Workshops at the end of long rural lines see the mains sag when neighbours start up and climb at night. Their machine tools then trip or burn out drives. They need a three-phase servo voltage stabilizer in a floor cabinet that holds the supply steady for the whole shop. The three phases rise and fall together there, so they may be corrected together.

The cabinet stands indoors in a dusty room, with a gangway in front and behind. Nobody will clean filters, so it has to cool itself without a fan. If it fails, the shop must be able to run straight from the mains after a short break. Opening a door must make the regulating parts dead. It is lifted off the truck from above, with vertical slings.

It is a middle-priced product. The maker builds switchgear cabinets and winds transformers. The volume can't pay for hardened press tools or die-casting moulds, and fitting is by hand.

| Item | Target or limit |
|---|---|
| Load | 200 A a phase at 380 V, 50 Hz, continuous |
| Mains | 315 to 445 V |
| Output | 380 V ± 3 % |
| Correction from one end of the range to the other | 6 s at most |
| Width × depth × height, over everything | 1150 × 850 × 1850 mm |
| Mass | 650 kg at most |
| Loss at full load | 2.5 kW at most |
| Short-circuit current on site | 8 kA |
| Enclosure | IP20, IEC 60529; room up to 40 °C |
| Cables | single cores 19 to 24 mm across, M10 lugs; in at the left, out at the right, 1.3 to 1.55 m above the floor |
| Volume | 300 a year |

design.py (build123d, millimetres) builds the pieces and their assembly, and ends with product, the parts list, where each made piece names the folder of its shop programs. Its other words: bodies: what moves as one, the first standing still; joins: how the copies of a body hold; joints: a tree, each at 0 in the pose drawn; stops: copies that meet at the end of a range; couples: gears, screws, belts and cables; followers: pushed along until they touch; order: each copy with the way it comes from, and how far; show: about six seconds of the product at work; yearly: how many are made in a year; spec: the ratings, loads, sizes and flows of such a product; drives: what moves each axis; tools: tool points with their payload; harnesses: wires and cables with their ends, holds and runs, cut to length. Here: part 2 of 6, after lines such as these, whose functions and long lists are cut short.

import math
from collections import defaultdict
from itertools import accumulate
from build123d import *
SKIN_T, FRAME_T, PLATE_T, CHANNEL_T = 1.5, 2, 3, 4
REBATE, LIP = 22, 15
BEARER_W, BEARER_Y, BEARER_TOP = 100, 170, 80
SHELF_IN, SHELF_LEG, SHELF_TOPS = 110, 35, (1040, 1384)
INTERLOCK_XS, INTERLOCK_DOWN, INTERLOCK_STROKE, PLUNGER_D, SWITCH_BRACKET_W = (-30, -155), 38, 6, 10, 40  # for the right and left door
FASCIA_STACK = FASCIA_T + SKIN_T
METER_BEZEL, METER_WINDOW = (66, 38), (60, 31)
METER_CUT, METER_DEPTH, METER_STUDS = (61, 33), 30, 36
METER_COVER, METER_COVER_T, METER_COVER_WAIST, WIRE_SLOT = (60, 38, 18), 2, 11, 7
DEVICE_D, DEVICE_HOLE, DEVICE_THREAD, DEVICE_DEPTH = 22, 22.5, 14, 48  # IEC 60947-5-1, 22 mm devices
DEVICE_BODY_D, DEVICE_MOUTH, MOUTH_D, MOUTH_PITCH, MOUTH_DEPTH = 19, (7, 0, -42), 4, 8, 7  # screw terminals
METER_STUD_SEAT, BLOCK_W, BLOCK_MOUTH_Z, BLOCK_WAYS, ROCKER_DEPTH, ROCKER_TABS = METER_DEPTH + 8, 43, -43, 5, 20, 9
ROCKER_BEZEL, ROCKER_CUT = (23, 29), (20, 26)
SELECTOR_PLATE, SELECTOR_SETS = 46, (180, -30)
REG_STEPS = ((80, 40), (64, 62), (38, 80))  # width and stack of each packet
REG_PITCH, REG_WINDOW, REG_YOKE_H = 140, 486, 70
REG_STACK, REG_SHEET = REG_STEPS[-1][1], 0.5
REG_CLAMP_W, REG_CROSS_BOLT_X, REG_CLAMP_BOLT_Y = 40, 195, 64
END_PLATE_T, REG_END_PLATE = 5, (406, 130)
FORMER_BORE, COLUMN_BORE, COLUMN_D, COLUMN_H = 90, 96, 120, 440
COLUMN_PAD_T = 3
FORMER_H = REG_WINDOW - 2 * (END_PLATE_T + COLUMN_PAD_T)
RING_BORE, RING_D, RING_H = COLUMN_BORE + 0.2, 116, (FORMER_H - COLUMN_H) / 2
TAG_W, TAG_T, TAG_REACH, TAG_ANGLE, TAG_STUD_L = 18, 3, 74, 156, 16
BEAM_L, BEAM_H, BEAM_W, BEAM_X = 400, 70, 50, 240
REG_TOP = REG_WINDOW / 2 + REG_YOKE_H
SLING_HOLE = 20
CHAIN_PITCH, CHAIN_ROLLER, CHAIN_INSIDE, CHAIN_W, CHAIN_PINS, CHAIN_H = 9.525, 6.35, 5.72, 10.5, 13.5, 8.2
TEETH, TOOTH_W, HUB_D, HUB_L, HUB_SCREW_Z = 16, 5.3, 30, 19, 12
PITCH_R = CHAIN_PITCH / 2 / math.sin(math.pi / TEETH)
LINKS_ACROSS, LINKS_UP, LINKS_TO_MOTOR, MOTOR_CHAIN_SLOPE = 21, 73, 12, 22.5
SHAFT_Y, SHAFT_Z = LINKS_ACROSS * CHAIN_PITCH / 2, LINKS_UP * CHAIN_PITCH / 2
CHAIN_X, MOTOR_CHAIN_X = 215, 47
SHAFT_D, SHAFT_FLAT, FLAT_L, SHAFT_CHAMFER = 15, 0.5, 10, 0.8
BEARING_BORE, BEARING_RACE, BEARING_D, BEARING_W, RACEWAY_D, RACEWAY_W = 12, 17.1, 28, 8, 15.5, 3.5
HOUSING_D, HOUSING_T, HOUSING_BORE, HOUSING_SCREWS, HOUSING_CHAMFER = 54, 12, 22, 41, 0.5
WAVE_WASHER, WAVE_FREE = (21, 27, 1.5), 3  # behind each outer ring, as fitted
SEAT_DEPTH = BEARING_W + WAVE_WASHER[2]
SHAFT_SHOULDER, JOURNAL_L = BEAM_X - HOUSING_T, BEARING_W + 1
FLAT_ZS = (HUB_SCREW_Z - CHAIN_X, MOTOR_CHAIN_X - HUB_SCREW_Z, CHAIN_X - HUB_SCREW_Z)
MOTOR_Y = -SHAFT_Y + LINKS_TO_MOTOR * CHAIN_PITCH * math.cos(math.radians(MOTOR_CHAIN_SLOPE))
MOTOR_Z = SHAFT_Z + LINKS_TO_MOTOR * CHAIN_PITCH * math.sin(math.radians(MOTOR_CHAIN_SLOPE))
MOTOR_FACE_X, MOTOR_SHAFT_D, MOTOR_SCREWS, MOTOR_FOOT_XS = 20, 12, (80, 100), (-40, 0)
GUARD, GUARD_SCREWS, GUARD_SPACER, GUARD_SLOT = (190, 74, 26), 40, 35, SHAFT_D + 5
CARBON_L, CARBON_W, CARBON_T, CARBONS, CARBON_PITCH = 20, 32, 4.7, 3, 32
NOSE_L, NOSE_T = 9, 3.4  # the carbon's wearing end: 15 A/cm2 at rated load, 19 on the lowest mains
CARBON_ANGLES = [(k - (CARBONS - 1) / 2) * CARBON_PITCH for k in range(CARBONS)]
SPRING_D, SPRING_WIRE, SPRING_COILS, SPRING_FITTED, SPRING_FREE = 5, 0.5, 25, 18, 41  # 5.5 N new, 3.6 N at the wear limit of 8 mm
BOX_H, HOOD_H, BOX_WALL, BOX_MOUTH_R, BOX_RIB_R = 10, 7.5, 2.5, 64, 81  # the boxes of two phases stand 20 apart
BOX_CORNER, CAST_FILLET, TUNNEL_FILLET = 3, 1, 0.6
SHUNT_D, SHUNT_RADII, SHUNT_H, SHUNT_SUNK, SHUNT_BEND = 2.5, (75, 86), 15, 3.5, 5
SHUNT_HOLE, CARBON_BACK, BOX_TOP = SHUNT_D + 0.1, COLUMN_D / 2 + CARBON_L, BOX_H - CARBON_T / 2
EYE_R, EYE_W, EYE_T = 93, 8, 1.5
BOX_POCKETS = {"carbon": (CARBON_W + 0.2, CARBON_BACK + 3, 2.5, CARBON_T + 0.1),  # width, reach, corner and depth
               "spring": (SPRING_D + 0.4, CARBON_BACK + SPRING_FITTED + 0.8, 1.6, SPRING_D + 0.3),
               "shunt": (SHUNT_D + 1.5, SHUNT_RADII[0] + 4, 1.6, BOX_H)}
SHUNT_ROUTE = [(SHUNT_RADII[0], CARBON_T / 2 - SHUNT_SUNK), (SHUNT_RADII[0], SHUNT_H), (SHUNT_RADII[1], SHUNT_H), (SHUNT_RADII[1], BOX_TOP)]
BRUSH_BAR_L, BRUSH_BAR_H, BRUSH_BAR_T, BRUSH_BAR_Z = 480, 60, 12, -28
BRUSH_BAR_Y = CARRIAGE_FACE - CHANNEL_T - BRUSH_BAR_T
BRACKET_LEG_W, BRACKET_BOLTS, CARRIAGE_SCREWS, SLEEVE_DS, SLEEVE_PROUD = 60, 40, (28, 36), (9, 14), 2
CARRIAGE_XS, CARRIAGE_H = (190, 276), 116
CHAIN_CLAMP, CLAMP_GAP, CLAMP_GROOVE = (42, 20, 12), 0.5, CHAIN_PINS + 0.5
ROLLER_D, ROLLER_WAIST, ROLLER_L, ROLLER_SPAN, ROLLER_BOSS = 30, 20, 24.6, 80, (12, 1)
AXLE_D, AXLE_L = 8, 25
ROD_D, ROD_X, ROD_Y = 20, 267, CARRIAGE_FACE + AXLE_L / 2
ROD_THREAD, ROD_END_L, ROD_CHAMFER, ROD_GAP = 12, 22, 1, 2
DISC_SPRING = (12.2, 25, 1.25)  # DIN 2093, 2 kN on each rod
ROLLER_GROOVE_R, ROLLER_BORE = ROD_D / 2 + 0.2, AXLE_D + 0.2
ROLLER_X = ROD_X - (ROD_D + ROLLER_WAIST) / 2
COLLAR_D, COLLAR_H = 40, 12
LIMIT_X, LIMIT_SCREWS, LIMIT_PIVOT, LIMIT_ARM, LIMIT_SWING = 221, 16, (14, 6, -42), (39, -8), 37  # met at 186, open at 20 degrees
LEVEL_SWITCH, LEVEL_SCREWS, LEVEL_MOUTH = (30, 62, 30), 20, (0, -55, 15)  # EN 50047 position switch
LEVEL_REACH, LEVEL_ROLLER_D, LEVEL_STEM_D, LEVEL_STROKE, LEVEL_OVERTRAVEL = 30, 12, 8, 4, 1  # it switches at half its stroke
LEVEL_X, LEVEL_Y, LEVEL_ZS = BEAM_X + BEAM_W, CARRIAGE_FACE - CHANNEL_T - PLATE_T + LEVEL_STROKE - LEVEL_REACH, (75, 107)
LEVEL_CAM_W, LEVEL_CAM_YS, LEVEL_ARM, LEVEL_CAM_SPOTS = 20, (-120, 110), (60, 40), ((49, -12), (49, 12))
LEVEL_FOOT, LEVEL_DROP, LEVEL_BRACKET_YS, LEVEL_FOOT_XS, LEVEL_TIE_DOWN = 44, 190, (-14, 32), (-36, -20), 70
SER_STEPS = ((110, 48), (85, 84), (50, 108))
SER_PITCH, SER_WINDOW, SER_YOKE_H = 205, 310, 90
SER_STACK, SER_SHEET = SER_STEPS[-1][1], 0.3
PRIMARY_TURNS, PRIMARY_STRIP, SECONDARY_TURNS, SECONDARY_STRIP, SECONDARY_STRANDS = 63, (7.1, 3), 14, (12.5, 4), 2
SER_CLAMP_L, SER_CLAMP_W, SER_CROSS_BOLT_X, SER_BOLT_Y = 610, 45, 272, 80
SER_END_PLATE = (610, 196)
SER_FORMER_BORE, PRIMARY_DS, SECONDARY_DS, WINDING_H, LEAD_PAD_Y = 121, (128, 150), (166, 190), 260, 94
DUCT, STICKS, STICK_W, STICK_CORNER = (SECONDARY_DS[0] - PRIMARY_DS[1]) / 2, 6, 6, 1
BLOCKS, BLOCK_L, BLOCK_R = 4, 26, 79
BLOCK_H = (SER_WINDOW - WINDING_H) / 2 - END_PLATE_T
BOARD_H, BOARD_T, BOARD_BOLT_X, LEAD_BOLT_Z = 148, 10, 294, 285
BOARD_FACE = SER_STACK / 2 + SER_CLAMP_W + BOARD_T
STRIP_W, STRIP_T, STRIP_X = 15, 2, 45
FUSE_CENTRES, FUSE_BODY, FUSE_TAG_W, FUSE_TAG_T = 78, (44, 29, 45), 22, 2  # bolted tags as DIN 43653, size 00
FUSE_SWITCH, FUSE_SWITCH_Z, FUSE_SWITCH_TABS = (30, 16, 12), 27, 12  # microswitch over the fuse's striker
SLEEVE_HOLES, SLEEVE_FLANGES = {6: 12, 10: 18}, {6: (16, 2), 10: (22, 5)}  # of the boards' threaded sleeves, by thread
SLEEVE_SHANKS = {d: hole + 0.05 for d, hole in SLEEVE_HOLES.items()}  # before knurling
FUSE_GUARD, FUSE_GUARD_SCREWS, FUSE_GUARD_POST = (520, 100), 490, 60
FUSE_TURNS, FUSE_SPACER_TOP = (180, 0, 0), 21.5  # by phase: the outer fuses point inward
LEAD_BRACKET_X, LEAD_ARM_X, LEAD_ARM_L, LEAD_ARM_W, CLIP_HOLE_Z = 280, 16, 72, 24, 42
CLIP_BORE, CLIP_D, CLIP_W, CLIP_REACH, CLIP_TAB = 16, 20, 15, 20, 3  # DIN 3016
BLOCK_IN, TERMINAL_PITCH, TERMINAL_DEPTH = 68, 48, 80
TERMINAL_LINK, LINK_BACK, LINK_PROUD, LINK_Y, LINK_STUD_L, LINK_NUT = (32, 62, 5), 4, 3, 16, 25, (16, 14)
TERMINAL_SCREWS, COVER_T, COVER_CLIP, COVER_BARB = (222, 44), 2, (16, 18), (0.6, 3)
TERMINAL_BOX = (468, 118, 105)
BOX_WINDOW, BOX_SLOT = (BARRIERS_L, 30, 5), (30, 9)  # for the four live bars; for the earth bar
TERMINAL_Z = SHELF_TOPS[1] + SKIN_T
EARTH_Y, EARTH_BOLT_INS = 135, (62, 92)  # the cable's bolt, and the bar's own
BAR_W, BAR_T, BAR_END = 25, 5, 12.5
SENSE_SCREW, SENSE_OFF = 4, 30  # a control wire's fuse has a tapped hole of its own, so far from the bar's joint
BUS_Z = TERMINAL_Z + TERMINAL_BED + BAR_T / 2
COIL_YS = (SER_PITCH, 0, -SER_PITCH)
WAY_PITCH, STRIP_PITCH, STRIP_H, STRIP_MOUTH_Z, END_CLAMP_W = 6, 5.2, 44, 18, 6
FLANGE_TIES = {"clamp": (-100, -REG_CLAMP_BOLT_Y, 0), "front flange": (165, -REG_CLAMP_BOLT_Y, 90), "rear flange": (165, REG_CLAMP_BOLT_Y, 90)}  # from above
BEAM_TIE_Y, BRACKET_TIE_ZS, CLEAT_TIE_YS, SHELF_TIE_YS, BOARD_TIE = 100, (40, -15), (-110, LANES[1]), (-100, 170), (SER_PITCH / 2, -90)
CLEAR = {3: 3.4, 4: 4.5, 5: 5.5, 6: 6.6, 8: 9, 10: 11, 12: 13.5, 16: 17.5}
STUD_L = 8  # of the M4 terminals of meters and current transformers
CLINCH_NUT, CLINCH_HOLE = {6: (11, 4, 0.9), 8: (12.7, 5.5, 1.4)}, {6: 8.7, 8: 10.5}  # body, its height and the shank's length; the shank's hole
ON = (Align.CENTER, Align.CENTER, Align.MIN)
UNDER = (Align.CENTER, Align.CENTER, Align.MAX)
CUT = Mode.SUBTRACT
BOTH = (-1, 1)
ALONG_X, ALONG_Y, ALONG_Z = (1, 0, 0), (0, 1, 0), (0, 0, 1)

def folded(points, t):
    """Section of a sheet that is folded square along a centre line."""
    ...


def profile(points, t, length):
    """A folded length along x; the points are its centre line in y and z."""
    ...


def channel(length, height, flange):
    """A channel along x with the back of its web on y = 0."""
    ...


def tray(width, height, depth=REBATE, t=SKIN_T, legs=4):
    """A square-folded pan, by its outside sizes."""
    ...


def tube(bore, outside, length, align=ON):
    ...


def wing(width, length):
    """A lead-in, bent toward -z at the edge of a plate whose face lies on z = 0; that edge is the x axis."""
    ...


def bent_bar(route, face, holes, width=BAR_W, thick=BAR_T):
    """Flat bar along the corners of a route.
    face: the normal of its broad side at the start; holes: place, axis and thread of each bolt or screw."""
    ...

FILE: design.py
def make_meter_cover():
    # A cup over each of a meter's studs, with a slot for the wire; its rim lies on the strap, z = 0
    (width, height, depth), wall = METER_COVER, METER_COVER_T
    cup = (width - METER_COVER_WAIST) / 2
    with BuildPart() as cover:
        Box(width, height, wall, align=UNDER)
        with GridLocations(width - cup, 0, 2, 1):
            Box(cup, height, depth, align=UNDER)
            Box(cup - 2 * wall, height - 2 * wall, depth - wall, align=UNDER, mode=CUT)
        with Locations((0, -height / 2)), GridLocations(METER_STUDS, 0, 2, 1):
            Box(WIRE_SLOT, 2 * wall, depth - 2 * wall, align=UNDER, mode=CUT)
        Hole(CLEAR[4] / 2)
    return cover.part


NEEDLE_PIVOT, SCALE_R, SCALE_SWEEP, SCALE_TICKS = (0, -24), 32, 84, 11


def make_meter_case():
    with BuildPart() as case:
        Box(*METER_BEZEL, 4, align=ON)
        chamfer(case.edges().group_by(Axis.Z)[-1], 1)
        with Locations((0, 0, 1)):
            Box(*METER_WINDOW, 3, align=ON, mode=CUT)
        with BuildSketch(Plane.XY.offset(2)):
            with Locations(Pos(NEEDLE_PIVOT) * Rot(0, 0, SCALE_SWEEP / 2)):
                Rectangle(0.6, SCALE_R, align=(Align.CENTER, Align.MIN))
            Rectangle(*METER_WINDOW, mode=Mode.INTERSECT)
        extrude(amount=0.5)
        Box(METER_CUT[0] - 0.5, METER_CUT[1] - 0.5, METER_DEPTH, align=UNDER)
        with Locations((0, 0, -METER_DEPTH)):
            Cylinder(4 / 2, 10, align=ON, mode=CUT)
            with GridLocations(METER_STUDS, 0, 2, 1):
                Cylinder(10 / 2, METER_STUD_SEAT - METER_DEPTH, align=UNDER)
                Cylinder(4 / 2, METER_STUD_SEAT - METER_DEPTH + STUD_L, align=UNDER)
    return case.part


def make_meter_dial():
    with BuildPart() as dial:
        with Locations((0, 0, 1)):
            Box(*METER_WINDOW, 0.8, align=ON)
        with BuildSketch(Plane.XY.offset(1.5)), Locations(NEEDLE_PIVOT):
            with PolarLocations(SCALE_R, SCALE_TICKS, 90 - SCALE_SWEEP / 2, SCALE_SWEEP, endpoint=True):
                Rectangle(4, 0.6)
        extrude(amount=0.3, mode=CUT)
    return dial.part


def make_meter_glass():
    with BuildPart() as glass:
        with Locations((0, 0, 3)):
            Box(*METER_WINDOW, 1, align=ON)
    return glass.part


def mouths(at, out, row, ways, pitch=MOUTH_PITCH):
    """The wire entries of a row of screw terminals, to be cut from a device."""
    with BuildPart() as holes:
        with Locations(Plane(at, x_dir=row, z_dir=out)), GridLocations(pitch, 0, ways, 1):
            Cylinder(MOUTH_D / 2, MOUTH_DEPTH, align=UNDER)
    return holes.part


def device_barrel(depth):
    """The threaded neck and the body of a 22 mm device."""
    with BuildPart() as barrel:
        Cylinder(DEVICE_D / 2, DEVICE_THREAD, align=UNDER)
        Cylinder(DEVICE_BODY_D / 2, depth, align=UNDER)
    return barrel.part


def wired_barrel():
    # With two screw terminals in a flat toward x
    with BuildPart() as barrel:
        add(device_barrel(DEVICE_DEPTH))
        with Locations(DEVICE_MOUTH):
            Box(DEVICE_BODY_D, DEVICE_BODY_D, 2 * (DEVICE_DEPTH + DEVICE_MOUTH[2]), align=(Align.MIN, Align.CENTER, Align.CENTER), mode=CUT)
        add(mouths(DEVICE_MOUTH, ALONG_X, ALONG_Y, 2), mode=CUT)
    return barrel.part


def make_interlock_switch():
    # Pulled out, its plunger latches the contact shut for service
    with BuildPart() as switch:
        Cylinder(26 / 2, 6, align=ON)
        add(wired_barrel())
        with Locations((0, 0, 6)):
            Cylinder((PLUNGER_D + 0.1) / 2, 26, align=UNDER, mode=CUT)
    return switch.part


def make_interlock_plunger():
    # Held in by the shut door
    with BuildPart() as plunger:
        with Locations((0, 0, REBATE + FRAME_T - SKIN_T)):
            Cylinder(PLUNGER_D / 2, 40, align=UNDER)
        fillet(plunger.edges().sort_by(Axis.Z)[-1], 3)
    return plunger.part


def make_lamp_body():
    with BuildPart() as lamp:
        Cylinder(26 / 2, 4, align=ON)
        chamfer(lamp.edges().sort_by(Axis.Z)[-1], 1)
        add(wired_barrel())
    return lamp.part


def make_lens():
    with BuildPart() as lens:
        with Locations((0, 0, 4)):
            Cylinder(20 / 2, 8, align=ON)
        fillet(lens.edges().sort_by(Axis.Z)[-1], 4)
    return lens.part


def make_button_body():
    with BuildPart() as button:
        Cylinder(25 / 2, 8, align=ON)
        chamfer(button.edges().sort_by(Axis.Z)[-1], 1.5)
        with Locations((0, 0, 1)):
            Cylinder(16.2 / 2, 7, align=ON, mode=CUT)
        add(wired_barrel())
    return button.part


def make_button_cap():
    with BuildPart() as cap:
        with Locations((0, 0, 4)):
            Cylinder(16 / 2, 7, align=ON)
        fillet(cap.edges().sort_by(Axis.Z)[-1], 1.5)
    return cap.part


def make_ring_nut():
    with BuildPart() as nut:
        with BuildSketch():
            RegularPolygon(30 / 2, 8)
            Circle(DEVICE_D / 2, mode=CUT)
        extrude(amount=6)
    return nut.part


def make_selector_plate():
    with BuildPart() as plate:
        with BuildSketch():
            RectangleRounded(SELECTOR_PLATE, SELECTOR_PLATE, 2.5)
        extrude(amount=4)
        with BuildSketch(Plane.XY.offset(4)), PolarLocations(18.5, 8, -30, 210, endpoint=True):
            Rectangle(3, 0.8)
        extrude(amount=-0.3, mode=CUT)
        add(device_barrel(24))
        Hole(6.1 / 2)
    return plate.part


def make_selector_knob():
    """Its wing points along x."""
    with BuildPart() as knob:
        with Locations((0, 0, 4.2)):
            Cone(27 / 2, 24 / 2, 9, align=ON)
        with BuildSketch(Plane.XY.offset(7)), Locations((7, 0)):
            SlotOverall(38, 8)
        extrude(amount=14)
        fillet(knob.edges().group_by(Axis.Z)[-1], 2)
        with Locations((0, 0, 4.2)):
            Cylinder(6 / 2, 58, align=UNDER)
    return knob.part


def make_selector_block():
    # Cam switch block, clipped on the selector's neck
    with BuildPart() as block:
        with Locations((0, 0, -DEVICE_THREAD)):
            Box(36, 36, 48, align=UNDER)
            with Locations([(0, 0, -12 * deck) for deck in (1, 2, 3)]):
                Box(BLOCK_W, BLOCK_W, 10, align=UNDER)
            Cylinder(DEVICE_BODY_D / 2, 10, align=UNDER, mode=CUT)
            Cylinder(6.1 / 2, 48, align=UNDER, mode=CUT)
        add(mouths((BLOCK_W / 2, 0, BLOCK_MOUTH_Z), ALONG_X, ALONG_Y, BLOCK_WAYS), mode=CUT)
    return block.part


def make_rocker_case():
    with BuildPart() as case:
        Box(*ROCKER_BEZEL, 2, align=ON)
        Box(ROCKER_CUT[0] - 0.2, ROCKER_CUT[1] - 0.2, ROCKER_DEPTH, align=UNDER)
        with BuildSketch(Plane.YZ):  # barbs
            barb, root = ROCKER_CUT[1] / 2 + 0.5, ROCKER_CUT[1] / 2 - 0.1
            Polygon((-root, -10), (root, -10), (barb, -FASCIA_STACK), (-barb, -FASCIA_STACK), align=None)
        extrude(amount=4, both=True)
        with Locations((0, 0, -12)):
            Box(17.4, 23.4, 14, align=ON, mode=CUT)
        Cylinder(2.1 / 2, 19, rotation=(0, 90, 0), mode=CUT)
        with Locations((0, 0, -ROCKER_DEPTH)), GridLocations(0, ROCKER_TABS, 1, 3):
            Box(6.3, 0.8, 9, align=UNDER)
    return case.part


def make_rocker():
    with BuildPart() as rocker:
        with BuildSketch(Plane.YZ):
            Polygon((-10.5, -3), (10.5, 0), (9, 7), (0, 4.5), (-10.5, 3.5), (-11, 0), align=None)
        extrude(amount=8.5, both=True)
        Cylinder(2 / 2, 18.8, rotation=(0, 90, 0))
    return rocker.part


# ---------------------------------------------------------------- Regulator


def limb(steps, height):
    """Stepped limb, its sheets square to y."""
    with BuildPart() as stack:
        with BuildSketch():
            for width, depth in steps:
                Rectangle(width, depth)
        extrude(amount=height / 2, both=True)
    return stack.part


def make_regulator_limb():
    return limb(REG_STEPS, REG_WINDOW)


def make_regulator_yoke():
    with BuildPart() as yoke:
        Box(2 * REG_PITCH + REG_STEPS[0][0], REG_STACK, REG_YOKE_H)
    return yoke.part


def make_regulator_clamp():
    """As it lies behind the upper yoke: beams and motor on its upper flange, limit switch and level bracket under the lower, tie saddles on web and flange."""
    y, flange = REG_CLAMP_BOLT_Y - REG_STACK / 2, (REG_YOKE_H - CHANNEL_T) / 2
    with BuildPart() as clamp:
        add(channel(2 * (BEAM_X + BEAM_W), REG_YOKE_H, REG_CLAMP_W))
        with Locations(Plane.XZ):
            with GridLocations(2 * REG_CROSS_BOLT_X, 0, 2, 1):
                Hole(CLEAR[10] / 2)
            with GridLocations(REG_PITCH, 0, 3, 1):
                Hole(4 / 2)
        with Locations((0, y, flange)):
            with GridLocations(2 * ROD_X, 0, 2, 1):
                Cylinder(CLEAR[8] / 2, CHANNEL_T, mode=CUT)
            with GridLocations(MOTOR_FOOT_XS[1] - MOTOR_FOOT_XS[0], 0, 3, 1):
                Cylinder(8 / 2, CHANNEL_T, mode=CUT)
            with Locations([(x * math.copysign(1, side), 0) for x, side, _ in FLANGE_TIES.values()]):
                Cylinder(4 / 2, CHANNEL_T, mode=CUT)
        with Locations((0, y, -flange)), GridLocations(2 * LIMIT_X, LIMIT_SCREWS, 2, 2):
            Cylinder(4 / 2, CHANNEL_T, mode=CUT)
        with Locations([(LEVEL_X + x, y, -flange) for x in LEVEL_FOOT_XS]):
            Cylinder(5 / 2, CHANNEL_T, mode=CUT)
    return clamp.part


def make_regulator_end_plate():
    with BuildPart() as plate:
        with BuildSketch():
            RectangleRounded(*REG_END_PLATE, 20)
            with GridLocations(REG_PITCH, 0, 3, 1):
                Circle(FORMER_BORE / 2, mode=CUT)
        extrude(amount=END_PLATE_T / 2, both=True)
    return plate.part


def make_column_former():
    return tube(FORMER_BORE, COLUMN_BORE, FORMER_H, Align.CENTER)


def make_column_coil():
    """One layer of strip on edge; its outside is polished bare for the carbons."""
    return tube(COLUMN_BORE, COLUMN_D, COLUMN_H, Align.CENTER)


def make_column_ring():
    return tube(RING_BORE, RING_D, RING_H, Align.CENTER)


def make_column_pad():
    """Gives way, so that the yokes bear on the limbs and not on the columns."""
    return tube(FORMER_BORE, RING_D, COLUMN_PAD_T)


def make_column_tag():
    """Brazed to the last turn alone; the origin lies on the column's axis."""
    with BuildPart() as tag:
        with BuildSketch():
            with Locations((TAG_REACH / 2, 0)):
                SlotCenterToCenter(TAG_REACH, TAG_W)
            Circle(COLUMN_D / 2, mode=CUT)
            with Locations((TAG_REACH, 0)):
                Circle(6 / 2, mode=CUT)
        extrude(amount=TAG_T / 2, both=True)
    return tag.part


def make_beam():
    """As it lies on the upper clamps; the slots for the bearing housings tension the chains."""
    y, flange = ROD_X - BEAM_X, (BEAM_H - CHANNEL_T) / 2
    with BuildPart() as beam:
        add(channel(BEAM_L, BEAM_H, BEAM_W))
        for x, z, bore in ((REG_CLAMP_BOLT_Y, -flange, CLINCH_HOLE[8]), (BEAM_TIE_Y, -flange, 4), (ROD_Y, -flange, ROD_THREAD + 0.2), (BEARER_Y, flange, CLEAR[10])):
            with Locations((-x, y, z), (x, y, z)):
                Cylinder(bore / 2, CHANNEL_T, mode=CUT)
        with Locations((0, y, -flange)):
            Cylinder(4 / 2, CHANNEL_T, mode=CUT)
        with BuildSketch(Plane.XZ):
            with GridLocations(2 * SHAFT_Y, 0, 2, 1), GridLocations(HOUSING_SCREWS, 0, 2, 1):
                SlotOverall(12, CLEAR[5], rotation=90)
            with GridLocations(2 * BEARER_Y, 0, 2, 1):
                Circle(SLING_HOLE / 2)
        extrude(amount=-CHANNEL_T, mode=CUT)
    return beam.part


def make_guide_rod():
    """Its M12 ends tie the beams together. The upper shoulder stands clear, so that disc springs press the yokes on the limbs."""
    with BuildPart() as rod:
        Cylinder(ROD_THREAD / 2, 2 * (REG_TOP + ROD_END_L))
        chamfer(rod.edges().filter_by(GeomType.CIRCLE), ROD_CHAMFER)
        with Locations((0, 0, -REG_TOP)):
            Cylinder(ROD_D / 2, 2 * REG_TOP - ROD_GAP, align=ON)
    return rod.part


def make_stop_collar():
    with BuildPart() as collar:
        add(tube(ROD_D + 0.04, COLLAR_D, COLLAR_H, Align.CENTER))
        Cylinder(5 / 2, COLLAR_D / 2, rotation=(-90, 0, 0), align=ON, mode=CUT)
    return collar.part


def make_cross_shaft():
    """With a flat under the set screw of each sprocket."""
    with BuildPart() as shaft:
        Cylinder(BEARING_BORE / 2, 2 * (SHAFT_SHOULDER + JOURNAL_L))
        chamfer(shaft.edges().filter_by(GeomType.CIRCLE), SHAFT_CHAMFER)
        Cylinder(SHAFT_D / 2, 2 * SHAFT_SHOULDER)
        with Locations([(0, SHAFT_D / 2, z) for z in FLAT_ZS]):
            Box(SHAFT_D, 2 * SHAFT_FLAT, FLAT_L, mode=CUT)
    return shaft.part


def make_bearing_housing():
    """Its back lies on z = 0."""
    with BuildPart() as housing:
        Cylinder(HOUSING_D / 2, HOUSING_T, align=UNDER)
        with Locations(Plane.XY.offset(-HOUSING_T).reverse()):
            CounterBoreHole(HOUSING_BORE / 2, BEARING_D / 2, SEAT_DEPTH)
        chamfer(housing.edges().group_by(Axis.Z)[0], HOUSING_CHAMFER)
        with GridLocations(HOUSING_SCREWS, 0, 2, 1):
            Hole(5 / 2)
    return housing.part


def make_bearing_inner_ring():
    with BuildPart() as ring:
        add(tube(BEARING_BORE, BEARING_RACE, BEARING_W))
        with Locations((0, 0, BEARING_W / 2)):
            add(tube(RACEWAY_D, BEARING_RACE, RACEWAY_W, Align.CENTER), mode=CUT)
    return ring.part


def make_bearing_outer_ring():
    with BuildPart() as ring:
        add(tube(BEARING_RACE + 0.1, BEARING_D, BEARING_W))
        with Locations((0, 0, BEARING_W / 2)):
            add(tube(RACEWAY_D + 0.1, BEARING_D, RACEWAY_W - 0.1, Align.CENTER))
    return ring.part


def make_wave_washer():
    return tube(*WAVE_WASHER)


def make_disc_spring():
    return tube(*DISC_SPRING)  # pressed nearly flat


def make_sprocket(bore):
    """Teeth about z = 0, hub toward -z, set screw along y."""
    seat = CHAIN_ROLLER / 2 + 0.04
    with BuildPart() as sprocket:
        with BuildSketch():
            Circle(PITCH_R + 2)
            with PolarLocations(PITCH_R, TEETH):
                Circle(seat, mode=CUT)
                Polygon((-1.5, -2.8), (3, -5.3), (3, 5.3), (-1.5, 2.8), align=None, mode=CUT)
        extrude(amount=TOOTH_W / 2, both=True)
        Cylinder(HUB_D / 2, HUB_L, align=UNDER)
        Hole((bore + 0.02) / 2)
        with Locations((0, 0, -HUB_SCREW_Z)):
            Cylinder(5 / 2, HUB_D / 2, rotation=(-90, 0, 0), align=ON, mode=CUT)
    return sprocket.part


def chain(links_x, links_y):
    """Closed roller chain round sprockets that stand so many pitches apart."""
    x, y = links_x * CHAIN_PITCH / 2, links_y * CHAIN_PITCH / 2
    rollers = []
    for quarter, (centre, links) in enumerate((((x, y), links_x), ((-x, y), links_y), ((-x, -y), links_x), ((x, -y), links_y))):
        wheel = Pos(centre) * Rot(0, 0, 90 * quarter)
        rollers += [wheel * Rot(0, 0, 360 / TEETH * tooth) * Pos(PITCH_R, 0) for tooth in range(TEETH // 4)]
        rollers += [wheel * Pos(-CHAIN_PITCH * link, PITCH_R) for link in range(links)]
    with BuildPart() as loop:
        with BuildSketch(Plane.XY.offset(CHAIN_INSIDE / 2), Plane.XY.offset(-CHAIN_W / 2)):
            for radius, mode in ((PITCH_R + CHAIN_H / 2, Mode.ADD), (PITCH_R - CHAIN_H / 2, CUT)):
                if links_y:
                    RectangleRounded(2 * (x + radius), 2 * (y + radius), radius, mode=mode)
                else:
                    SlotCenterToCenter(2 * x, 2 * radius, mode=mode)
        extrude(amount=(CHAIN_W - CHAIN_INSIDE) / 2)
        with Locations(rollers):
            Cylinder(CHAIN_ROLLER / 2, CHAIN_INSIDE)
    return loop.part


def make_lift_chain():
    return chain(LINKS_ACROSS, LINKS_UP)


def make_motor_chain():
    return chain(LINKS_TO_MOTOR, 0)


def make_gearmotor():
    """The gearbox's face lies on z = 0."""
    with BuildPart() as motor:
        with BuildSketch():
            RectangleRounded(100, 120, 8)
        extrude(amount=-30)
        Cylinder(80 / 2, 115, align=UNDER)
        fillet(motor.edges().sort_by(Axis.Z)[0], 5)
        Cylinder((MOTOR_SHAFT_D + 0.1) / 2, 20, align=UNDER, mode=CUT)
        with GridLocations(*MOTOR_SCREWS, 2, 2):
            Cylinder(6 / 2, 15, align=UNDER, mode=CUT)
    return motor.part


def make_motor_shaft():
    with BuildPart() as shaft:
        with Locations((0, 0, -19.9)):
            Cylinder(MOTOR_SHAFT_D / 2, 52, align=ON)
        with Locations((0, MOTOR_SHAFT_D / 2, 7)):
            Box(MOTOR_SHAFT_D, 2 * SHAFT_FLAT, 30, align=ON, mode=CUT)
    return shaft.part


MOTOR_TO_CHAIN = Rot(0, 0, MOTOR_CHAIN_SLOPE) * Pos(-LINKS_TO_MOTOR * CHAIN_PITCH / 2, 0)


def make_motor_bracket():
    """Stands across both upper clamps; the origin is the middle of the yoke's top."""
    mid, axis_z = CHANNEL_T / 2, MOTOR_Z - REG_TOP
    with BuildPart() as bracket:
        with BuildSketch(Plane.XZ):
            add(folded([(MOTOR_FOOT_XS[0] - 15, mid), (MOTOR_FACE_X + mid, mid), (MOTOR_FACE_X + mid, axis_z + 62)], CHANNEL_T))
        extrude(amount=REG_STACK / 2 + REG_CLAMP_W, both=True)
        with BuildSketch(), Locations([(x, side * REG_CLAMP_BOLT_Y) for x in MOTOR_FOOT_XS for side in BOTH]):
            SlotOverall(15, CLEAR[8], rotation=90)
        extrude(amount=CHANNEL_T, mode=CUT)
        with BuildSketch(Plane.YZ.offset(MOTOR_FACE_X)), Locations((MOTOR_Y, axis_z)):
            Circle(20 / 2)
            with GridLocations(*MOTOR_SCREWS, 2, 2):
                Circle(CLEAR[6] / 2)
            with Locations(MOTOR_TO_CHAIN), GridLocations(GUARD_SCREWS, 0, 2, 1):
                Circle(5 / 2)
            with Locations([(-REG_CLAMP_BOLT_Y - MOTOR_Y, z) for z in BRACKET_TIE_ZS]):
                Circle(4 / 2)
        extrude(amount=CHANNEL_T, mode=CUT)
    return bracket.part


def make_chain_guard():
    """Hood over the motor chain and its sprockets; the slot drops over the drive shaft."""
    with BuildPart() as guard:
        add(tray(*GUARD, legs=3))
        with BuildSketch():
            with Locations((-LINKS_TO_MOTOR * CHAIN_PITCH / 2, -GUARD[1] / 2)):
                SlotCenterToCenter(GUARD[1], GUARD_SLOT, rotation=90)
            with GridLocations(GUARD_SCREWS, 0, 2, 1):
                Circle(CLEAR[5] / 2)
        extrude(amount=-SKIN_T, mode=CUT)
    return guard.part


def make_limit_switch():
    """Hangs under z = 0 by two screws."""
    with BuildPart() as switch:
        with Locations((8, 3.5)):
            Box(28, 45, 30, align=UNDER)
        with GridLocations(0, LIMIT_SCREWS, 1, 2):
            Hole(CLEAR[4] / 2)
        with Locations(LIMIT_PIVOT):
            with Locations((0, 0, -5)), GridLocations(9.2, 0, 2, 1):
                Box(3, 8, 20, align=ON)
            Cylinder(3 / 2, 8, rotation=(0, 90, 0))
    return switch.part


def make_limit_lever():
    """The origin is its pivot."""
    with BuildPart() as lever:
        with BuildSketch(Plane.YZ):
            SlotCenterPoint(Vector(LIMIT_ARM) / 2, LIMIT_ARM, 2)
            Circle(6 / 2)
            with Locations(LIMIT_ARM):
                Circle(10 / 2)
            Circle(3.1 / 2, mode=CUT)
        extrude(amount=3, both=True)
    return lever.part


def make_level_bracket():
    """Hangs under the end of an upper clamp, z = 0, with the level switches on x = 0; its slots set their stroke."""
    mid, (near, far) = -PLATE_T / 2, LEVEL_BRACKET_YS
    with BuildPart() as bracket:
        with BuildSketch(Plane.XZ.offset(-far)):
            add(folded([(-LEVEL_FOOT, mid), (mid, mid), (mid, -LEVEL_DROP)], PLATE_T))
        extrude(amount=far - near)
        with BuildSketch(), Locations([(x, 0) for x in LEVEL_FOOT_XS]):
            SlotCenterToCenter(LEVEL_STROKE, CLEAR[5], rotation=90)
        extrude(amount=-PLATE_T, mode=CUT)
        with BuildSketch(Plane.YZ):
            with Locations([(LEVEL_Y - REG_CLAMP_BOLT_Y, z - REG_WINDOW / 2) for z in LEVEL_ZS]), GridLocations(0, LEVEL_SCREWS, 1, 2):
                Circle(4 / 2)
            with Locations((0, -LEVEL_TIE_DOWN)):
                Circle(4 / 2)
        extrude(amount=-PLATE_T, mode=CUT)
    return bracket.part


LEVEL_AXIS = Plane((0, 0, LEVEL_SWITCH[2] / 2), z_dir=ALONG_Y)


def make_level_switch():
    """The origin lies between its screws; the plunger points along y."""
    with BuildPart() as switch:
        with Locations((0, LEVEL_MOUTH[1])):
            Box(*LEVEL_SWITCH, align=(Align.CENTER, Align.MIN, Align.MIN))
        fillet(switch.edges().filter_by(Axis.Z), 2)
        with Locations(LEVEL_AXIS.offset(12)):
            Cylinder(18 / 2, 12, align=UNDER)
            Hole((LEVEL_STEM_D + 0.1) / 2, 12 + LEVEL_STROKE + LEVEL_OVERTRAVEL)
        with GridLocations(LEVEL_SCREWS, 0, 2, 1):
            Hole(CLEAR[4] / 2)
        add(mouths(LEVEL_MOUTH, (0, -1, 0), ALONG_X, 4, WAY_PITCH), mode=CUT)
    return switch.part


def make_level_plunger():
    """At rest, in the switch's coordinates."""
    axle = LEVEL_REACH - LEVEL_ROLLER_D / 2
    with BuildPart() as plunger:
        with Locations(LEVEL_AXIS):
            Cylinder(LEVEL_STEM_D / 2, axle + 2, align=ON)
        with Locations((0, axle, LEVEL_AXIS.origin.Z)):
            Cylinder(LEVEL_ROLLER_D / 2, 4)
    return plunger.part


# ---------------------------------------------------------------- Brush carriages


def make_brush_bar():
    """Its inner face lies on z = 0."""
    with BuildPart() as bar:
        with BuildSketch():
            RectangleRounded(BRUSH_BAR_L, BRUSH_BAR_H, 3)
        extrude(amount=BRUSH_BAR_T)
        with GridLocations(REG_PITCH, 0, 3, 1):
            Hole((SLEEVE_DS[1] + 0.2) / 2)
            with GridLocations(BRACKET_BOLTS, 0, 2, 1):
                Hole(CLEAR[6] / 2)
        with GridLocations(REG_PITCH, 0, 2, 1):
            Hole(CLEAR[8] / 2)
        with GridLocations(2 * CHAIN_X, 0, 2, 1), GridLocations(CARRIAGE_SCREWS[0], CARRIAGE_SCREWS[1] / 2, 2, 3):
            Hole(CLEAR[6] / 2)
    return bar.part


def make_contact_sleeve():
    """Leads the brush current from bracket to cable lug. It stands proud of the bar, so that the joint's pressure bears on metal alone."""
    return tube(*SLEEVE_DS, BRUSH_BAR_T + SLEEVE_PROUD)


def make_carriage_plate():
    """The origin lies under the chain, on its outer face."""
    with BuildPart() as plate:
        with BuildSketch(), Locations((sum(CARRIAGE_XS) / 2 - CHAIN_X, 0)):
            RectangleRounded(CARRIAGE_XS[1] - CARRIAGE_XS[0], CARRIAGE_H, 3)
        extrude(amount=-CHANNEL_T)
        with GridLocations(CARRIAGE_SCREWS[0], CARRIAGE_SCREWS[1] / 2, 2, 3):
            Hole(6 / 2)
        with Locations((ROLLER_X - CHAIN_X, 0)), GridLocations(0, ROLLER_SPAN, 1, 2):
            Hole(6 / 2)
        with Locations(LEVEL_CAM_SPOTS):
            Hole(4 / 2)
    return plate.part


def make_level_cam():
    """Its arm lies behind a carriage plate. The rollers run on z = 0, and stay pressed up to the top of the travel."""
    x, (foot, head) = LEVEL_X + LEVEL_AXIS.origin.Z - CHAIN_X, LEVEL_CAM_YS
    with BuildPart() as cam:
        with BuildSketch() as blade:
            with Locations((x, foot)):
                Rectangle(LEVEL_CAM_W, head - foot, align=(Align.CENTER, Align.MIN))
            with Locations((x + LEVEL_CAM_W / 2, 0)):
                Rectangle(*LEVEL_ARM, align=(Align.MAX, Align.CENTER))
            fillet(blade.vertices().sort_by(Axis.Y)[:-2], 3)
            with Locations(LEVEL_CAM_SPOTS):
                Circle(CLEAR[4] / 2, mode=CUT)
        extrude(amount=-PLATE_T)
        with Locations((x, head)):
            add(wing(LEVEL_CAM_W, LEVEL_CAM_W))
    return cam.part


def make_chain_clamp():
    """Stands clear of the carriage plate, z = 0, so that its screws squeeze the chain's link plates; the groove clears the riveted pins."""
    with BuildPart() as clamp:
        with Locations((0, 0, CLAMP_GAP)):
            Box(*CHAIN_CLAMP, align=ON)
        Box(CLAMP_GROOVE, CHAIN_CLAMP[1], CHAIN_H, align=ON, mode=CUT)
        with GridLocations(CARRIAGE_SCREWS[0], 0, 2, 1):
            Hole(CLEAR[6] / 2)
    return clamp.part


def make_lead_bracket():
    """The brush leads are clipped to its arm at each end of their hanging loop; the origin is its bolt hole."""
    with BuildPart() as bracket:
        with BuildSketch(Plane.XZ):
            add(folded([(-LEAD_ARM_W / 2, FRAME_T / 2), (LEAD_ARM_X, FRAME_T / 2), (LEAD_ARM_X, LEAD_ARM_L)], FRAME_T))
        extrude(amount=LEAD_ARM_W / 2, both=True)
        Hole(CLINCH_HOLE[8] / 2)
        with BuildSketch(Plane.YZ.offset(LEAD_ARM_X)), Locations((0, CLIP_HOLE_Z)):
            Circle(CLINCH_HOLE[6] / 2)
        extrude(amount=FRAME_T, both=True, mode=CUT)
    return bracket.part


def make_cable_clip():
    """The origin is its screw hole; the bundle runs along y."""
    with BuildPart() as clip:
        with BuildSketch(Plane.XZ):
            with Locations((CLIP_REACH, 0)):
                Rectangle(CLIP_REACH + CLIP_W / 2, CLIP_TAB, align=(Align.MAX, Align.MIN))
            with Locations((CLIP_REACH, CLIP_D / 2)):
                Circle(CLIP_D / 2)
                Circle(CLIP_BORE / 2, mode=CUT)
        extrude(amount=CLIP_W / 2, both=True)
        Hole(CLEAR[6] / 2)
    return clip.part


def make_guide_roller():
    """A small boss on each face takes the carbons' thrust."""
    with BuildPart() as roller:
        with BuildSketch(Plane.XZ):
            Rectangle(ROLLER_D / 2, ROLLER_L - 2 * ROLLER_BOSS[1], align=(Align.MIN, Align.CENTER))
            Rectangle(ROLLER_BOSS[0] / 2, ROLLER_L, align=(Align.MIN, Align.CENTER))
            with Locations((ROLLER_WAIST / 2 + ROLLER_GROOVE_R, 0)):
                Circle(ROLLER_GROOVE_R, mode=CUT)
        revolve(axis=Axis.Z)
        Hole(ROLLER_BORE / 2)
    return roller.part


def make_roller_axle():
    """ISO 7379 shoulder screw; its shoulder seats on the carriage plate, z = 0, and a nut behind the plate locks it."""
    with BuildPart() as axle:
        Cylinder(6 / 2, 11, align=UNDER)
        Cylinder(AXLE_D / 2, AXLE_L, align=ON)
        with Locations((0, 0, AXLE_L)):
            Cylinder(13 / 2, 5.5, align=ON)
        with BuildSketch(Plane.XY.offset(AXLE_L + 5.5)):
            RegularPolygon(4 / 2, 6, major_radius=False)
        extrude(amount=-3.3, mode=CUT)
    return axle.part


CARBON_TURNS = [Rot(0, 0, angle) for angle in CARBON_ANGLES]


def walled(pocket):
    """Width and reach of what stands round a pocket of the brush box."""
    width, reach, *_ = BOX_POCKETS[pocket]
    return width + 2 * BOX_WALL, reach + BOX_WALL


def brush_box_outline():
    """A hood over each carbon, and behind it a ridge over the spring."""
    width, reach = walled("carbon")
    ends = [turn * Pos(side * width / 2, 0) for turn, side in ((CARBON_TURNS[0], 1), (CARBON_TURNS[-1], -1))]
    between = [turn * Pos(reach * math.tan(math.radians(CARBON_PITCH / 2)), reach) for turn in CARBON_TURNS[1:]]
    hoods = [ends[0] * Pos(0, reach / 2), ends[0] * Pos(0, reach), *between, ends[1] * Pos(0, reach), ends[1] * Pos(0, reach / 2)]
    with BuildSketch() as outline:
        Polygon(*(corner.position for corner in hoods), align=None)
        with Locations(CARBON_TURNS):
            Rectangle(*walled("spring"), align=(Align.CENTER, Align.MIN))
        Circle(BOX_MOUTH_R, mode=CUT)
        fillet(outline.vertices().sort_by(Axis.Y)[2:], BOX_CORNER)
        fillet(outline.vertices().sort_by(Axis.Y)[:2], CAST_FILLET)
    return outline.sketch


def make_brush_bracket():
    """Brazed under the box as the floor of its pockets. Its middle clinch nut is the holder's terminal, and the outer two fix it."""
    y, z, edge = BRUSH_BAR_Y - PLATE_T / 2, -(CARBON_T + PLATE_T) / 2, BRUSH_BAR_Y - 3 * PLATE_T
    with BuildPart() as bracket:
        with BuildSketch(Plane.XY.offset(-CARBON_T / 2)):
            add(brush_box_outline())
            Rectangle(REG_PITCH, 2 * edge, mode=Mode.INTERSECT)
        extrude(amount=-PLATE_T)
        add(profile([(CARBON_BACK, z), (y, z), (y, BRUSH_BAR_Z - 14)], PLATE_T, BRACKET_LEG_W))
        with BuildSketch(Plane.XZ.offset(-BRUSH_BAR_Y)), Locations((0, BRUSH_BAR_Z)):
            Circle(CLINCH_HOLE[8] / 2)
            with GridLocations(BRACKET_BOLTS, 0, 2, 1):
                Circle(CLINCH_HOLE[6] / 2)
        extrude(amount=PLATE_T, mode=CUT)
    return bracket.part


def brush_box_shell():
    """The outside of the casting: low over the carbons, with a rib along its back that carries the shunts' screws."""
    with BuildPart() as shell:
        with BuildSketch(Plane.XY.offset(-CARBON_T / 2)):
            add(brush_box_outline())
        extrude(amount=BOX_H)
        with BuildSketch(Plane.XZ), Locations((BOX_RIB_R, HOOD_H - CARBON_T / 2)):
            RectangleRounded(2 * CARBON_L, BOX_H, CAST_FILLET, align=(Align.MAX, Align.MIN))
        revolve(axis=Axis.Z, mode=CUT)
    return shell.part


def brush_box_pocket(name):
    """The room of a carbon, its spring or its shunt."""
    *plan, depth = BOX_POCKETS[name]
    with BuildPart() as pocket:
        with BuildSketch(Plane.XY.offset(-CARBON_T / 2)):
            RectangleRounded(*plan, align=(Align.CENTER, Align.MIN))
        extrude(amount=depth)
        if name == "spring":
            fillet(pocket.edges().group_by(Axis.Z)[-1], TUNNEL_FILLET)
    return pocket.part

def make_brush_box():
    """Investment casting. For each carbon a pocket, a tunnel for its spring, and a slot in which its shunt follows the wear."""
    with BuildPart() as box:
        add(brush_box_shell())
        for pocket in map(brush_box_pocket, BOX_POCKETS):
            with Locations(CARBON_TURNS):
                add(pocket, mode=CUT)
        with Locations(CARBON_TURNS), Locations((0, EYE_R)):
            Hole(4 / 2)
    return box.part


def make_carbon():
    """Hard electrographite, bedded to the column. The three noses of a holder span 3.88 of the helix, where 4 would reach a fourth turn:
    they bridge 1.83 V at most, which is under the 2.4 V that two contacts drop."""
    with BuildPart() as carbon:
        with BuildSketch():
            Rectangle(CARBON_W, CARBON_BACK, align=(Align.CENTER, Align.MIN))
            Circle(COLUMN_D / 2, mode=CUT)
        extrude(amount=CARBON_T / 2, both=True)
        with Locations((0, 0, NOSE_T - CARBON_T / 2)):
            Cylinder(COLUMN_D / 2 + NOSE_L, CARBON_T, align=ON, mode=CUT)
        with Locations((0, SHUNT_RADII[0], CARBON_T / 2)):
            Cylinder(SHUNT_HOLE / 2, SHUNT_SUNK, align=UNDER, mode=CUT)
    return carbon.part


def make_carbon_spring():
    return tube(SPRING_D - 2 * SPRING_WIRE, SPRING_D, SPRING_FITTED)


def make_shunt():
    """Stranded pigtail with an eye. It lets the carbon follow the wear, and keeps carbon and spring in a holder that is taken off."""
    with BuildPart() as shunt:
        with BuildLine(Plane.YZ):
            FilletPolyline(*SHUNT_ROUTE, radius=SHUNT_BEND)
        with BuildSketch(Plane((0, *SHUNT_ROUTE[0]))):
            Circle(SHUNT_D / 2)
        sweep()
        with BuildSketch(Plane.XY.offset(BOX_TOP)):
            SlotCenterPoint((0, (SHUNT_RADII[1] + EYE_R) / 2), (0, EYE_R), EYE_W)
            with Locations((0, EYE_R)):
                Circle(CLEAR[4] / 2, mode=CUT)
        extrude(amount=EYE_T)
    return shunt.part


# ---------------------------------------------------------------- Series transformer


def series_yoke_outline():
    """A strip with both ends mitred at 45 degrees and a V notch for the middle limb, so that the flux keeps to the grain."""
    half, edge = SER_STEPS[0][0] / 2, SER_YOKE_H / 2
    right = [(half, -edge), (SER_PITCH - half, -edge), (SER_PITCH - half + SER_YOKE_H, edge)]
    with BuildSketch() as outline:
        Polygon((0, half - edge), *right, *((-x, z) for x, z in reversed(right)), align=None)
    return outline.sketch


def make_series_yoke():
    with BuildPart() as yoke:
        with BuildSketch(Plane.XZ):
            add(series_yoke_outline())
        extrude(amount=SER_STACK / 2, both=True)
    return yoke.part


def mitred_limb(x):
    """The limb that stands at x, its ends cut to meet both yokes."""
    with BuildPart() as stack:
        add(limb(SER_STEPS, SER_WINDOW + 2 * SER_YOKE_H))
        with BuildSketch(Plane.XZ):
            with Locations((-x, (SER_WINDOW + SER_YOKE_H) / 2)):
                add(series_yoke_outline())
            mirror(about=Plane.XZ)
        extrude(amount=SER_STACK / 2, both=True, mode=CUT)
    return stack.part


def make_series_limb():
    return mitred_limb(SER_PITCH)


def make_series_middle_limb():
    return mitred_limb(0)


def make_series_clamp():
    """As it lies behind the upper yoke: tie rods in its lower flange, sling and foot holes in the upper."""
    y, flange = SER_BOLT_Y - SER_STACK / 2, (SER_YOKE_H - CHANNEL_T) / 2
    with BuildPart() as clamp:
        add(channel(SER_CLAMP_L, SER_YOKE_H, SER_CLAMP_W))
        for x, bore in ((SER_CROSS_BOLT_X, CLEAR[12]), (BOARD_BOLT_X, 8)):
            with Locations(Plane.XZ), GridLocations(2 * x, 0, 2, 1):
                Hole(bore / 2)
        for x, z, bore in ((SER_PITCH / 2, -flange, CLEAR[10]), (BEARER_Y, flange, CLEAR[10]), (SER_CROSS_BOLT_X, flange, 16)):
            with Locations((-x, y, z), (x, y, z)):
                Cylinder(bore / 2, CHANNEL_T, mode=CUT)
    return clamp.part


def make_series_end_plate():
    with BuildPart() as plate:
        with BuildSketch():
            RectangleRounded(*SER_END_PLATE, 20)
            with GridLocations(SER_PITCH, 0, 3, 1):
                Circle(SER_FORMER_BORE / 2, mode=CUT)
            with GridLocations(SER_PITCH, 2 * SER_BOLT_Y, 2, 2):
                Circle(CLEAR[10] / 2, mode=CUT)
        extrude(amount=END_PLATE_T / 2, both=True)
    return plate.part


def make_series_former():
    return tube(SER_FORMER_BORE, PRIMARY_DS[0], SER_WINDOW - 2 * END_PLATE_T, Align.CENTER)


def make_primary_winding():
    return tube(*PRIMARY_DS, WINDING_H, Align.CENTER)


def make_secondary_winding():
    """Flattened on two sides, where its leads are brazed on."""
    with BuildPart() as winding:
        with BuildSketch():
            Circle(SECONDARY_DS[1] / 2)
            Rectangle(2 * SECONDARY_DS[1], 2 * LEAD_PAD_Y, mode=Mode.INTERSECT)
            Circle(SECONDARY_DS[0] / 2, mode=CUT)
        extrude(amount=WINDING_H / 2, both=True)
    return winding.part


def make_duct_stick():
    with BuildPart() as stick:
        with BuildSketch():
            RectangleRounded(DUCT, STICK_W, STICK_CORNER)
        extrude(amount=WINDING_H / 2, both=True)
    return stick.part


def make_press_block():
    with BuildPart() as block:
        Box(BLOCK_L, BLOCK_H, BLOCK_H)
    return block.part


def secondary_lead_route(pad_z):
    """From its pad, which is brazed on the end turn alone, stepped out at 45 degrees, up to the terminal board."""
    pad, board = LEAD_PAD_Y + BAR_T / 2, BOARD_FACE + BAR_T / 2
    knee = pad_z + SECONDARY_STRIP[0] + 3
    return [(0, pad, pad_z), (0, pad, knee), (0, board, knee + board - pad), (0, board, LEAD_BOLT_Z + BAR_END)]


START_LEAD_ROUTE, FINISH_LEAD_ROUTE = secondary_lead_route(-WINDING_H / 2), secondary_lead_route(WINDING_H / 2 - SECONDARY_STRIP[0])
LEAD_HOLE = ((0, BOARD_FACE + BAR_T / 2, LEAD_BOLT_Z), (0, 1, 0), 10)
STRIP_Y, STRIP_Z = BOARD_FACE + STRIP_T / 2, (WINDING_H + STRIP_T) / 2
PRIMARY_LEAD_ROUTE = [(0, 52.5, STRIP_Z), (0, 61, STRIP_Z), (0, 70, STRIP_Z + 9), (0, STRIP_Y, STRIP_Z + 9), (0, STRIP_Y, LEAD_BOLT_Z + 10)]


def make_start_lead():
    return bent_bar(START_LEAD_ROUTE, (0, 1, 0), [LEAD_HOLE])


def make_finish_lead():
    return bent_bar(FINISH_LEAD_ROUTE, (0, 1, 0), [LEAD_HOLE])


def make_primary_lead():
    return bent_bar(PRIMARY_LEAD_ROUTE, (0, 0, 1), [((0, STRIP_Y, LEAD_BOLT_Z), (0, 1, 0), 6)], STRIP_W, STRIP_T)


def lead_board():
    """Holds one end of each secondary. Its outer face lies on z = 0, and its terminals on the x axis."""
    with BuildPart() as board:
        with BuildSketch(), Locations((0, (SER_WINDOW + BOARD_H) / 2 - LEAD_BOLT_Z)):
            RectangleRounded(SER_CLAMP_L, BOARD_H, 5)
        extrude(amount=-BOARD_T)
        with GridLocations(SER_PITCH, 0, 3, 1):
            Hole(SLEEVE_HOLES[10] / 2)
        with Locations((0, (SER_WINDOW + SER_YOKE_H) / 2 - LEAD_BOLT_Z)), GridLocations(2 * BOARD_BOLT_X, 0, 2, 1):
            Hole(CLEAR[8] / 2)
    return board.part


def make_terminal_board():
    """On the side of the start leads, with the primaries' terminals and the brackets of the brush leads."""
    with BuildPart() as board:
        add(lead_board())
        with GridLocations(SER_PITCH, 0, 3, 1), GridLocations(2 * STRIP_X, 0, 2, 1):
            Hole(SLEEVE_HOLES[6] / 2)
        with Locations((-BOARD_TIE[0], BOARD_TIE[1])):
            Hole(4 / 2)
        with GridLocations(2 * LEAD_BRACKET_X, 0, 2, 1):
            Hole(CLEAR[8] / 2)
    return board.part


FUSE_SPOTS = [Pos(y, 0) * Rot(0, 0, turn) * Pos(FUSE_CENTRES / 2, 0) for y, turn in zip(COIL_YS, FUSE_TURNS)]
FUSE_SENSE = Pos(0, FUSE_SPACER_TOP) * Rot(-90, 0, 0)


def make_fuse_board():
    """On the side of the finish leads, with a stud for the far tag of each column's fuse."""
    with BuildPart() as board:
        add(lead_board())
        with Locations(FUSE_SPOTS), Locations((FUSE_CENTRES / 2, 0)):
            Hole(SLEEVE_HOLES[10] / 2)
        with GridLocations(FUSE_GUARD_SCREWS, 0, 2, 1):
            Hole(6 / 2)
    return board.part


def make_board_sleeve(d):
    """Knurled, and pressed in from behind until it is flush with the board's face, z = 0: a joint's pressure bears on metal alone."""
    across, thick = SLEEVE_FLANGES[d]
    with BuildPart() as sleeve:
        Cylinder(SLEEVE_SHANKS[d] / 2, BOARD_T, align=ON)
        with Locations((0, 0, BOARD_T)):
            Cylinder(across / 2, thick, align=ON)
        Hole(d / 2)
    return sleeve.part


def make_fuse_guard():
    """Screens the fuses' bare tags from the slots of the side panel."""
    with BuildPart() as guard:
        with BuildSketch():
            RectangleRounded(*FUSE_GUARD, 8)
            with GridLocations(FUSE_GUARD_SCREWS, 0, 2, 1):
                Circle(CLEAR[6] / 2, mode=CUT)
        extrude(amount=COVER_T)
    return guard.part


def make_column_fuse():
    with BuildPart() as fuse:
        Box(*FUSE_BODY, align=ON)
        fillet(fuse.edges().filter_by(Axis.X), 3)
    return fuse.part


def make_fuse_tag():
    """End plate and foot, in the fuse's coordinates."""
    end, mid = (FUSE_BODY[0] + FUSE_TAG_T) / 2, FUSE_TAG_T / 2
    with BuildPart() as tag:
        with BuildSketch(Plane.XZ):
            add(folded([(end, FUSE_BODY[2] - 3), (end, mid), ((FUSE_CENTRES + FUSE_TAG_W) / 2, mid)], FUSE_TAG_T))
        extrude(amount=FUSE_TAG_W / 2, both=True)
        with Locations((FUSE_CENTRES / 2, 0)):
            Hole(CLEAR[10] / 2)
    return tag.part


def make_fuse_switch():
    """A blown fuse's striker opens it, and keeps it open; its tabs point toward -z."""
    with BuildPart() as switch:
        Box(*FUSE_SWITCH, align=ON)
        with GridLocations(FUSE_SWITCH_TABS, 0, 2, 1):
            Box(0.8, 6.3, 9, align=UNDER)
    return switch.part


def make_fuse_spacer():
    """As thick as the lead and bar under the fuse's other tag; the fuse of a control wire is screwed on its top."""
    with BuildPart() as spacer:
        with Locations((0, (FUSE_SPACER_TOP - BAR_END) / 2)):
            Box(BAR_W, FUSE_SPACER_TOP + BAR_END, 2 * BAR_T)
        Hole(CLEAR[10] / 2)
        with Locations(FUSE_SENSE):
            Cylinder(SENSE_SCREW / 2, 2 * SENSE_SCREW, align=UNDER, mode=CUT)
    return spacer.part


# ---------------------------------------------------------------- Terminals


def make_terminal_box():
    # Shuts the cable opening off from the cabinet; the bars reach through its back, which lies on z = 0
    floor = -TERMINAL_BOX[1] / 2 + SKIN_T
    with BuildPart() as box:
        add(tray(*TERMINAL_BOX))
        with BuildSketch(), Locations((0, floor)):
            with Locations((0, BUS_Z - TERMINAL_Z)):
                RectangleRounded(*BOX_WINDOW)
            with GridLocations(2 * EARTH_Y, 0, 2, 1):
                Rectangle(BOX_SLOT[0], 2 * BOX_SLOT[1])
        extrude(amount=-4 * SKIN_T, mode=CUT)
        with BuildSketch(Plane((0, floor, -SHELF_IN), x_dir=(-1, 0, 0), z_dir=(0, 1, 0))):
            with Locations((0, BLOCK_IN)), GridLocations(*TERMINAL_SCREWS, 2, 2):
                Circle(CLEAR[6] / 2)
            with Locations([(side * EARTH_Y, y) for side in BOTH for y in EARTH_BOLT_INS]):
                Circle(CLEAR[10] / 2)
        extrude(amount=-SKIN_T, mode=CUT)
    return box.part


def make_terminal_link():
    """Tinned copper plate with its face on z = 0: the cable's stud toward the opening, the bar's captive nut behind it."""
    with BuildPart() as link:
        with BuildSketch():
            RectangleRounded(*TERMINAL_LINK[:2], 2)
        extrude(amount=-TERMINAL_LINK[2])
        with Locations((0, -LINK_Y)):
            Cylinder(10 / 2, LINK_STUD_L, align=ON)
        with Locations((0, LINK_Y)):
            Cylinder(LINK_NUT[0] / 2, LINK_NUT[1], align=UNDER)
            Hole(10 / 2)
    return link.part
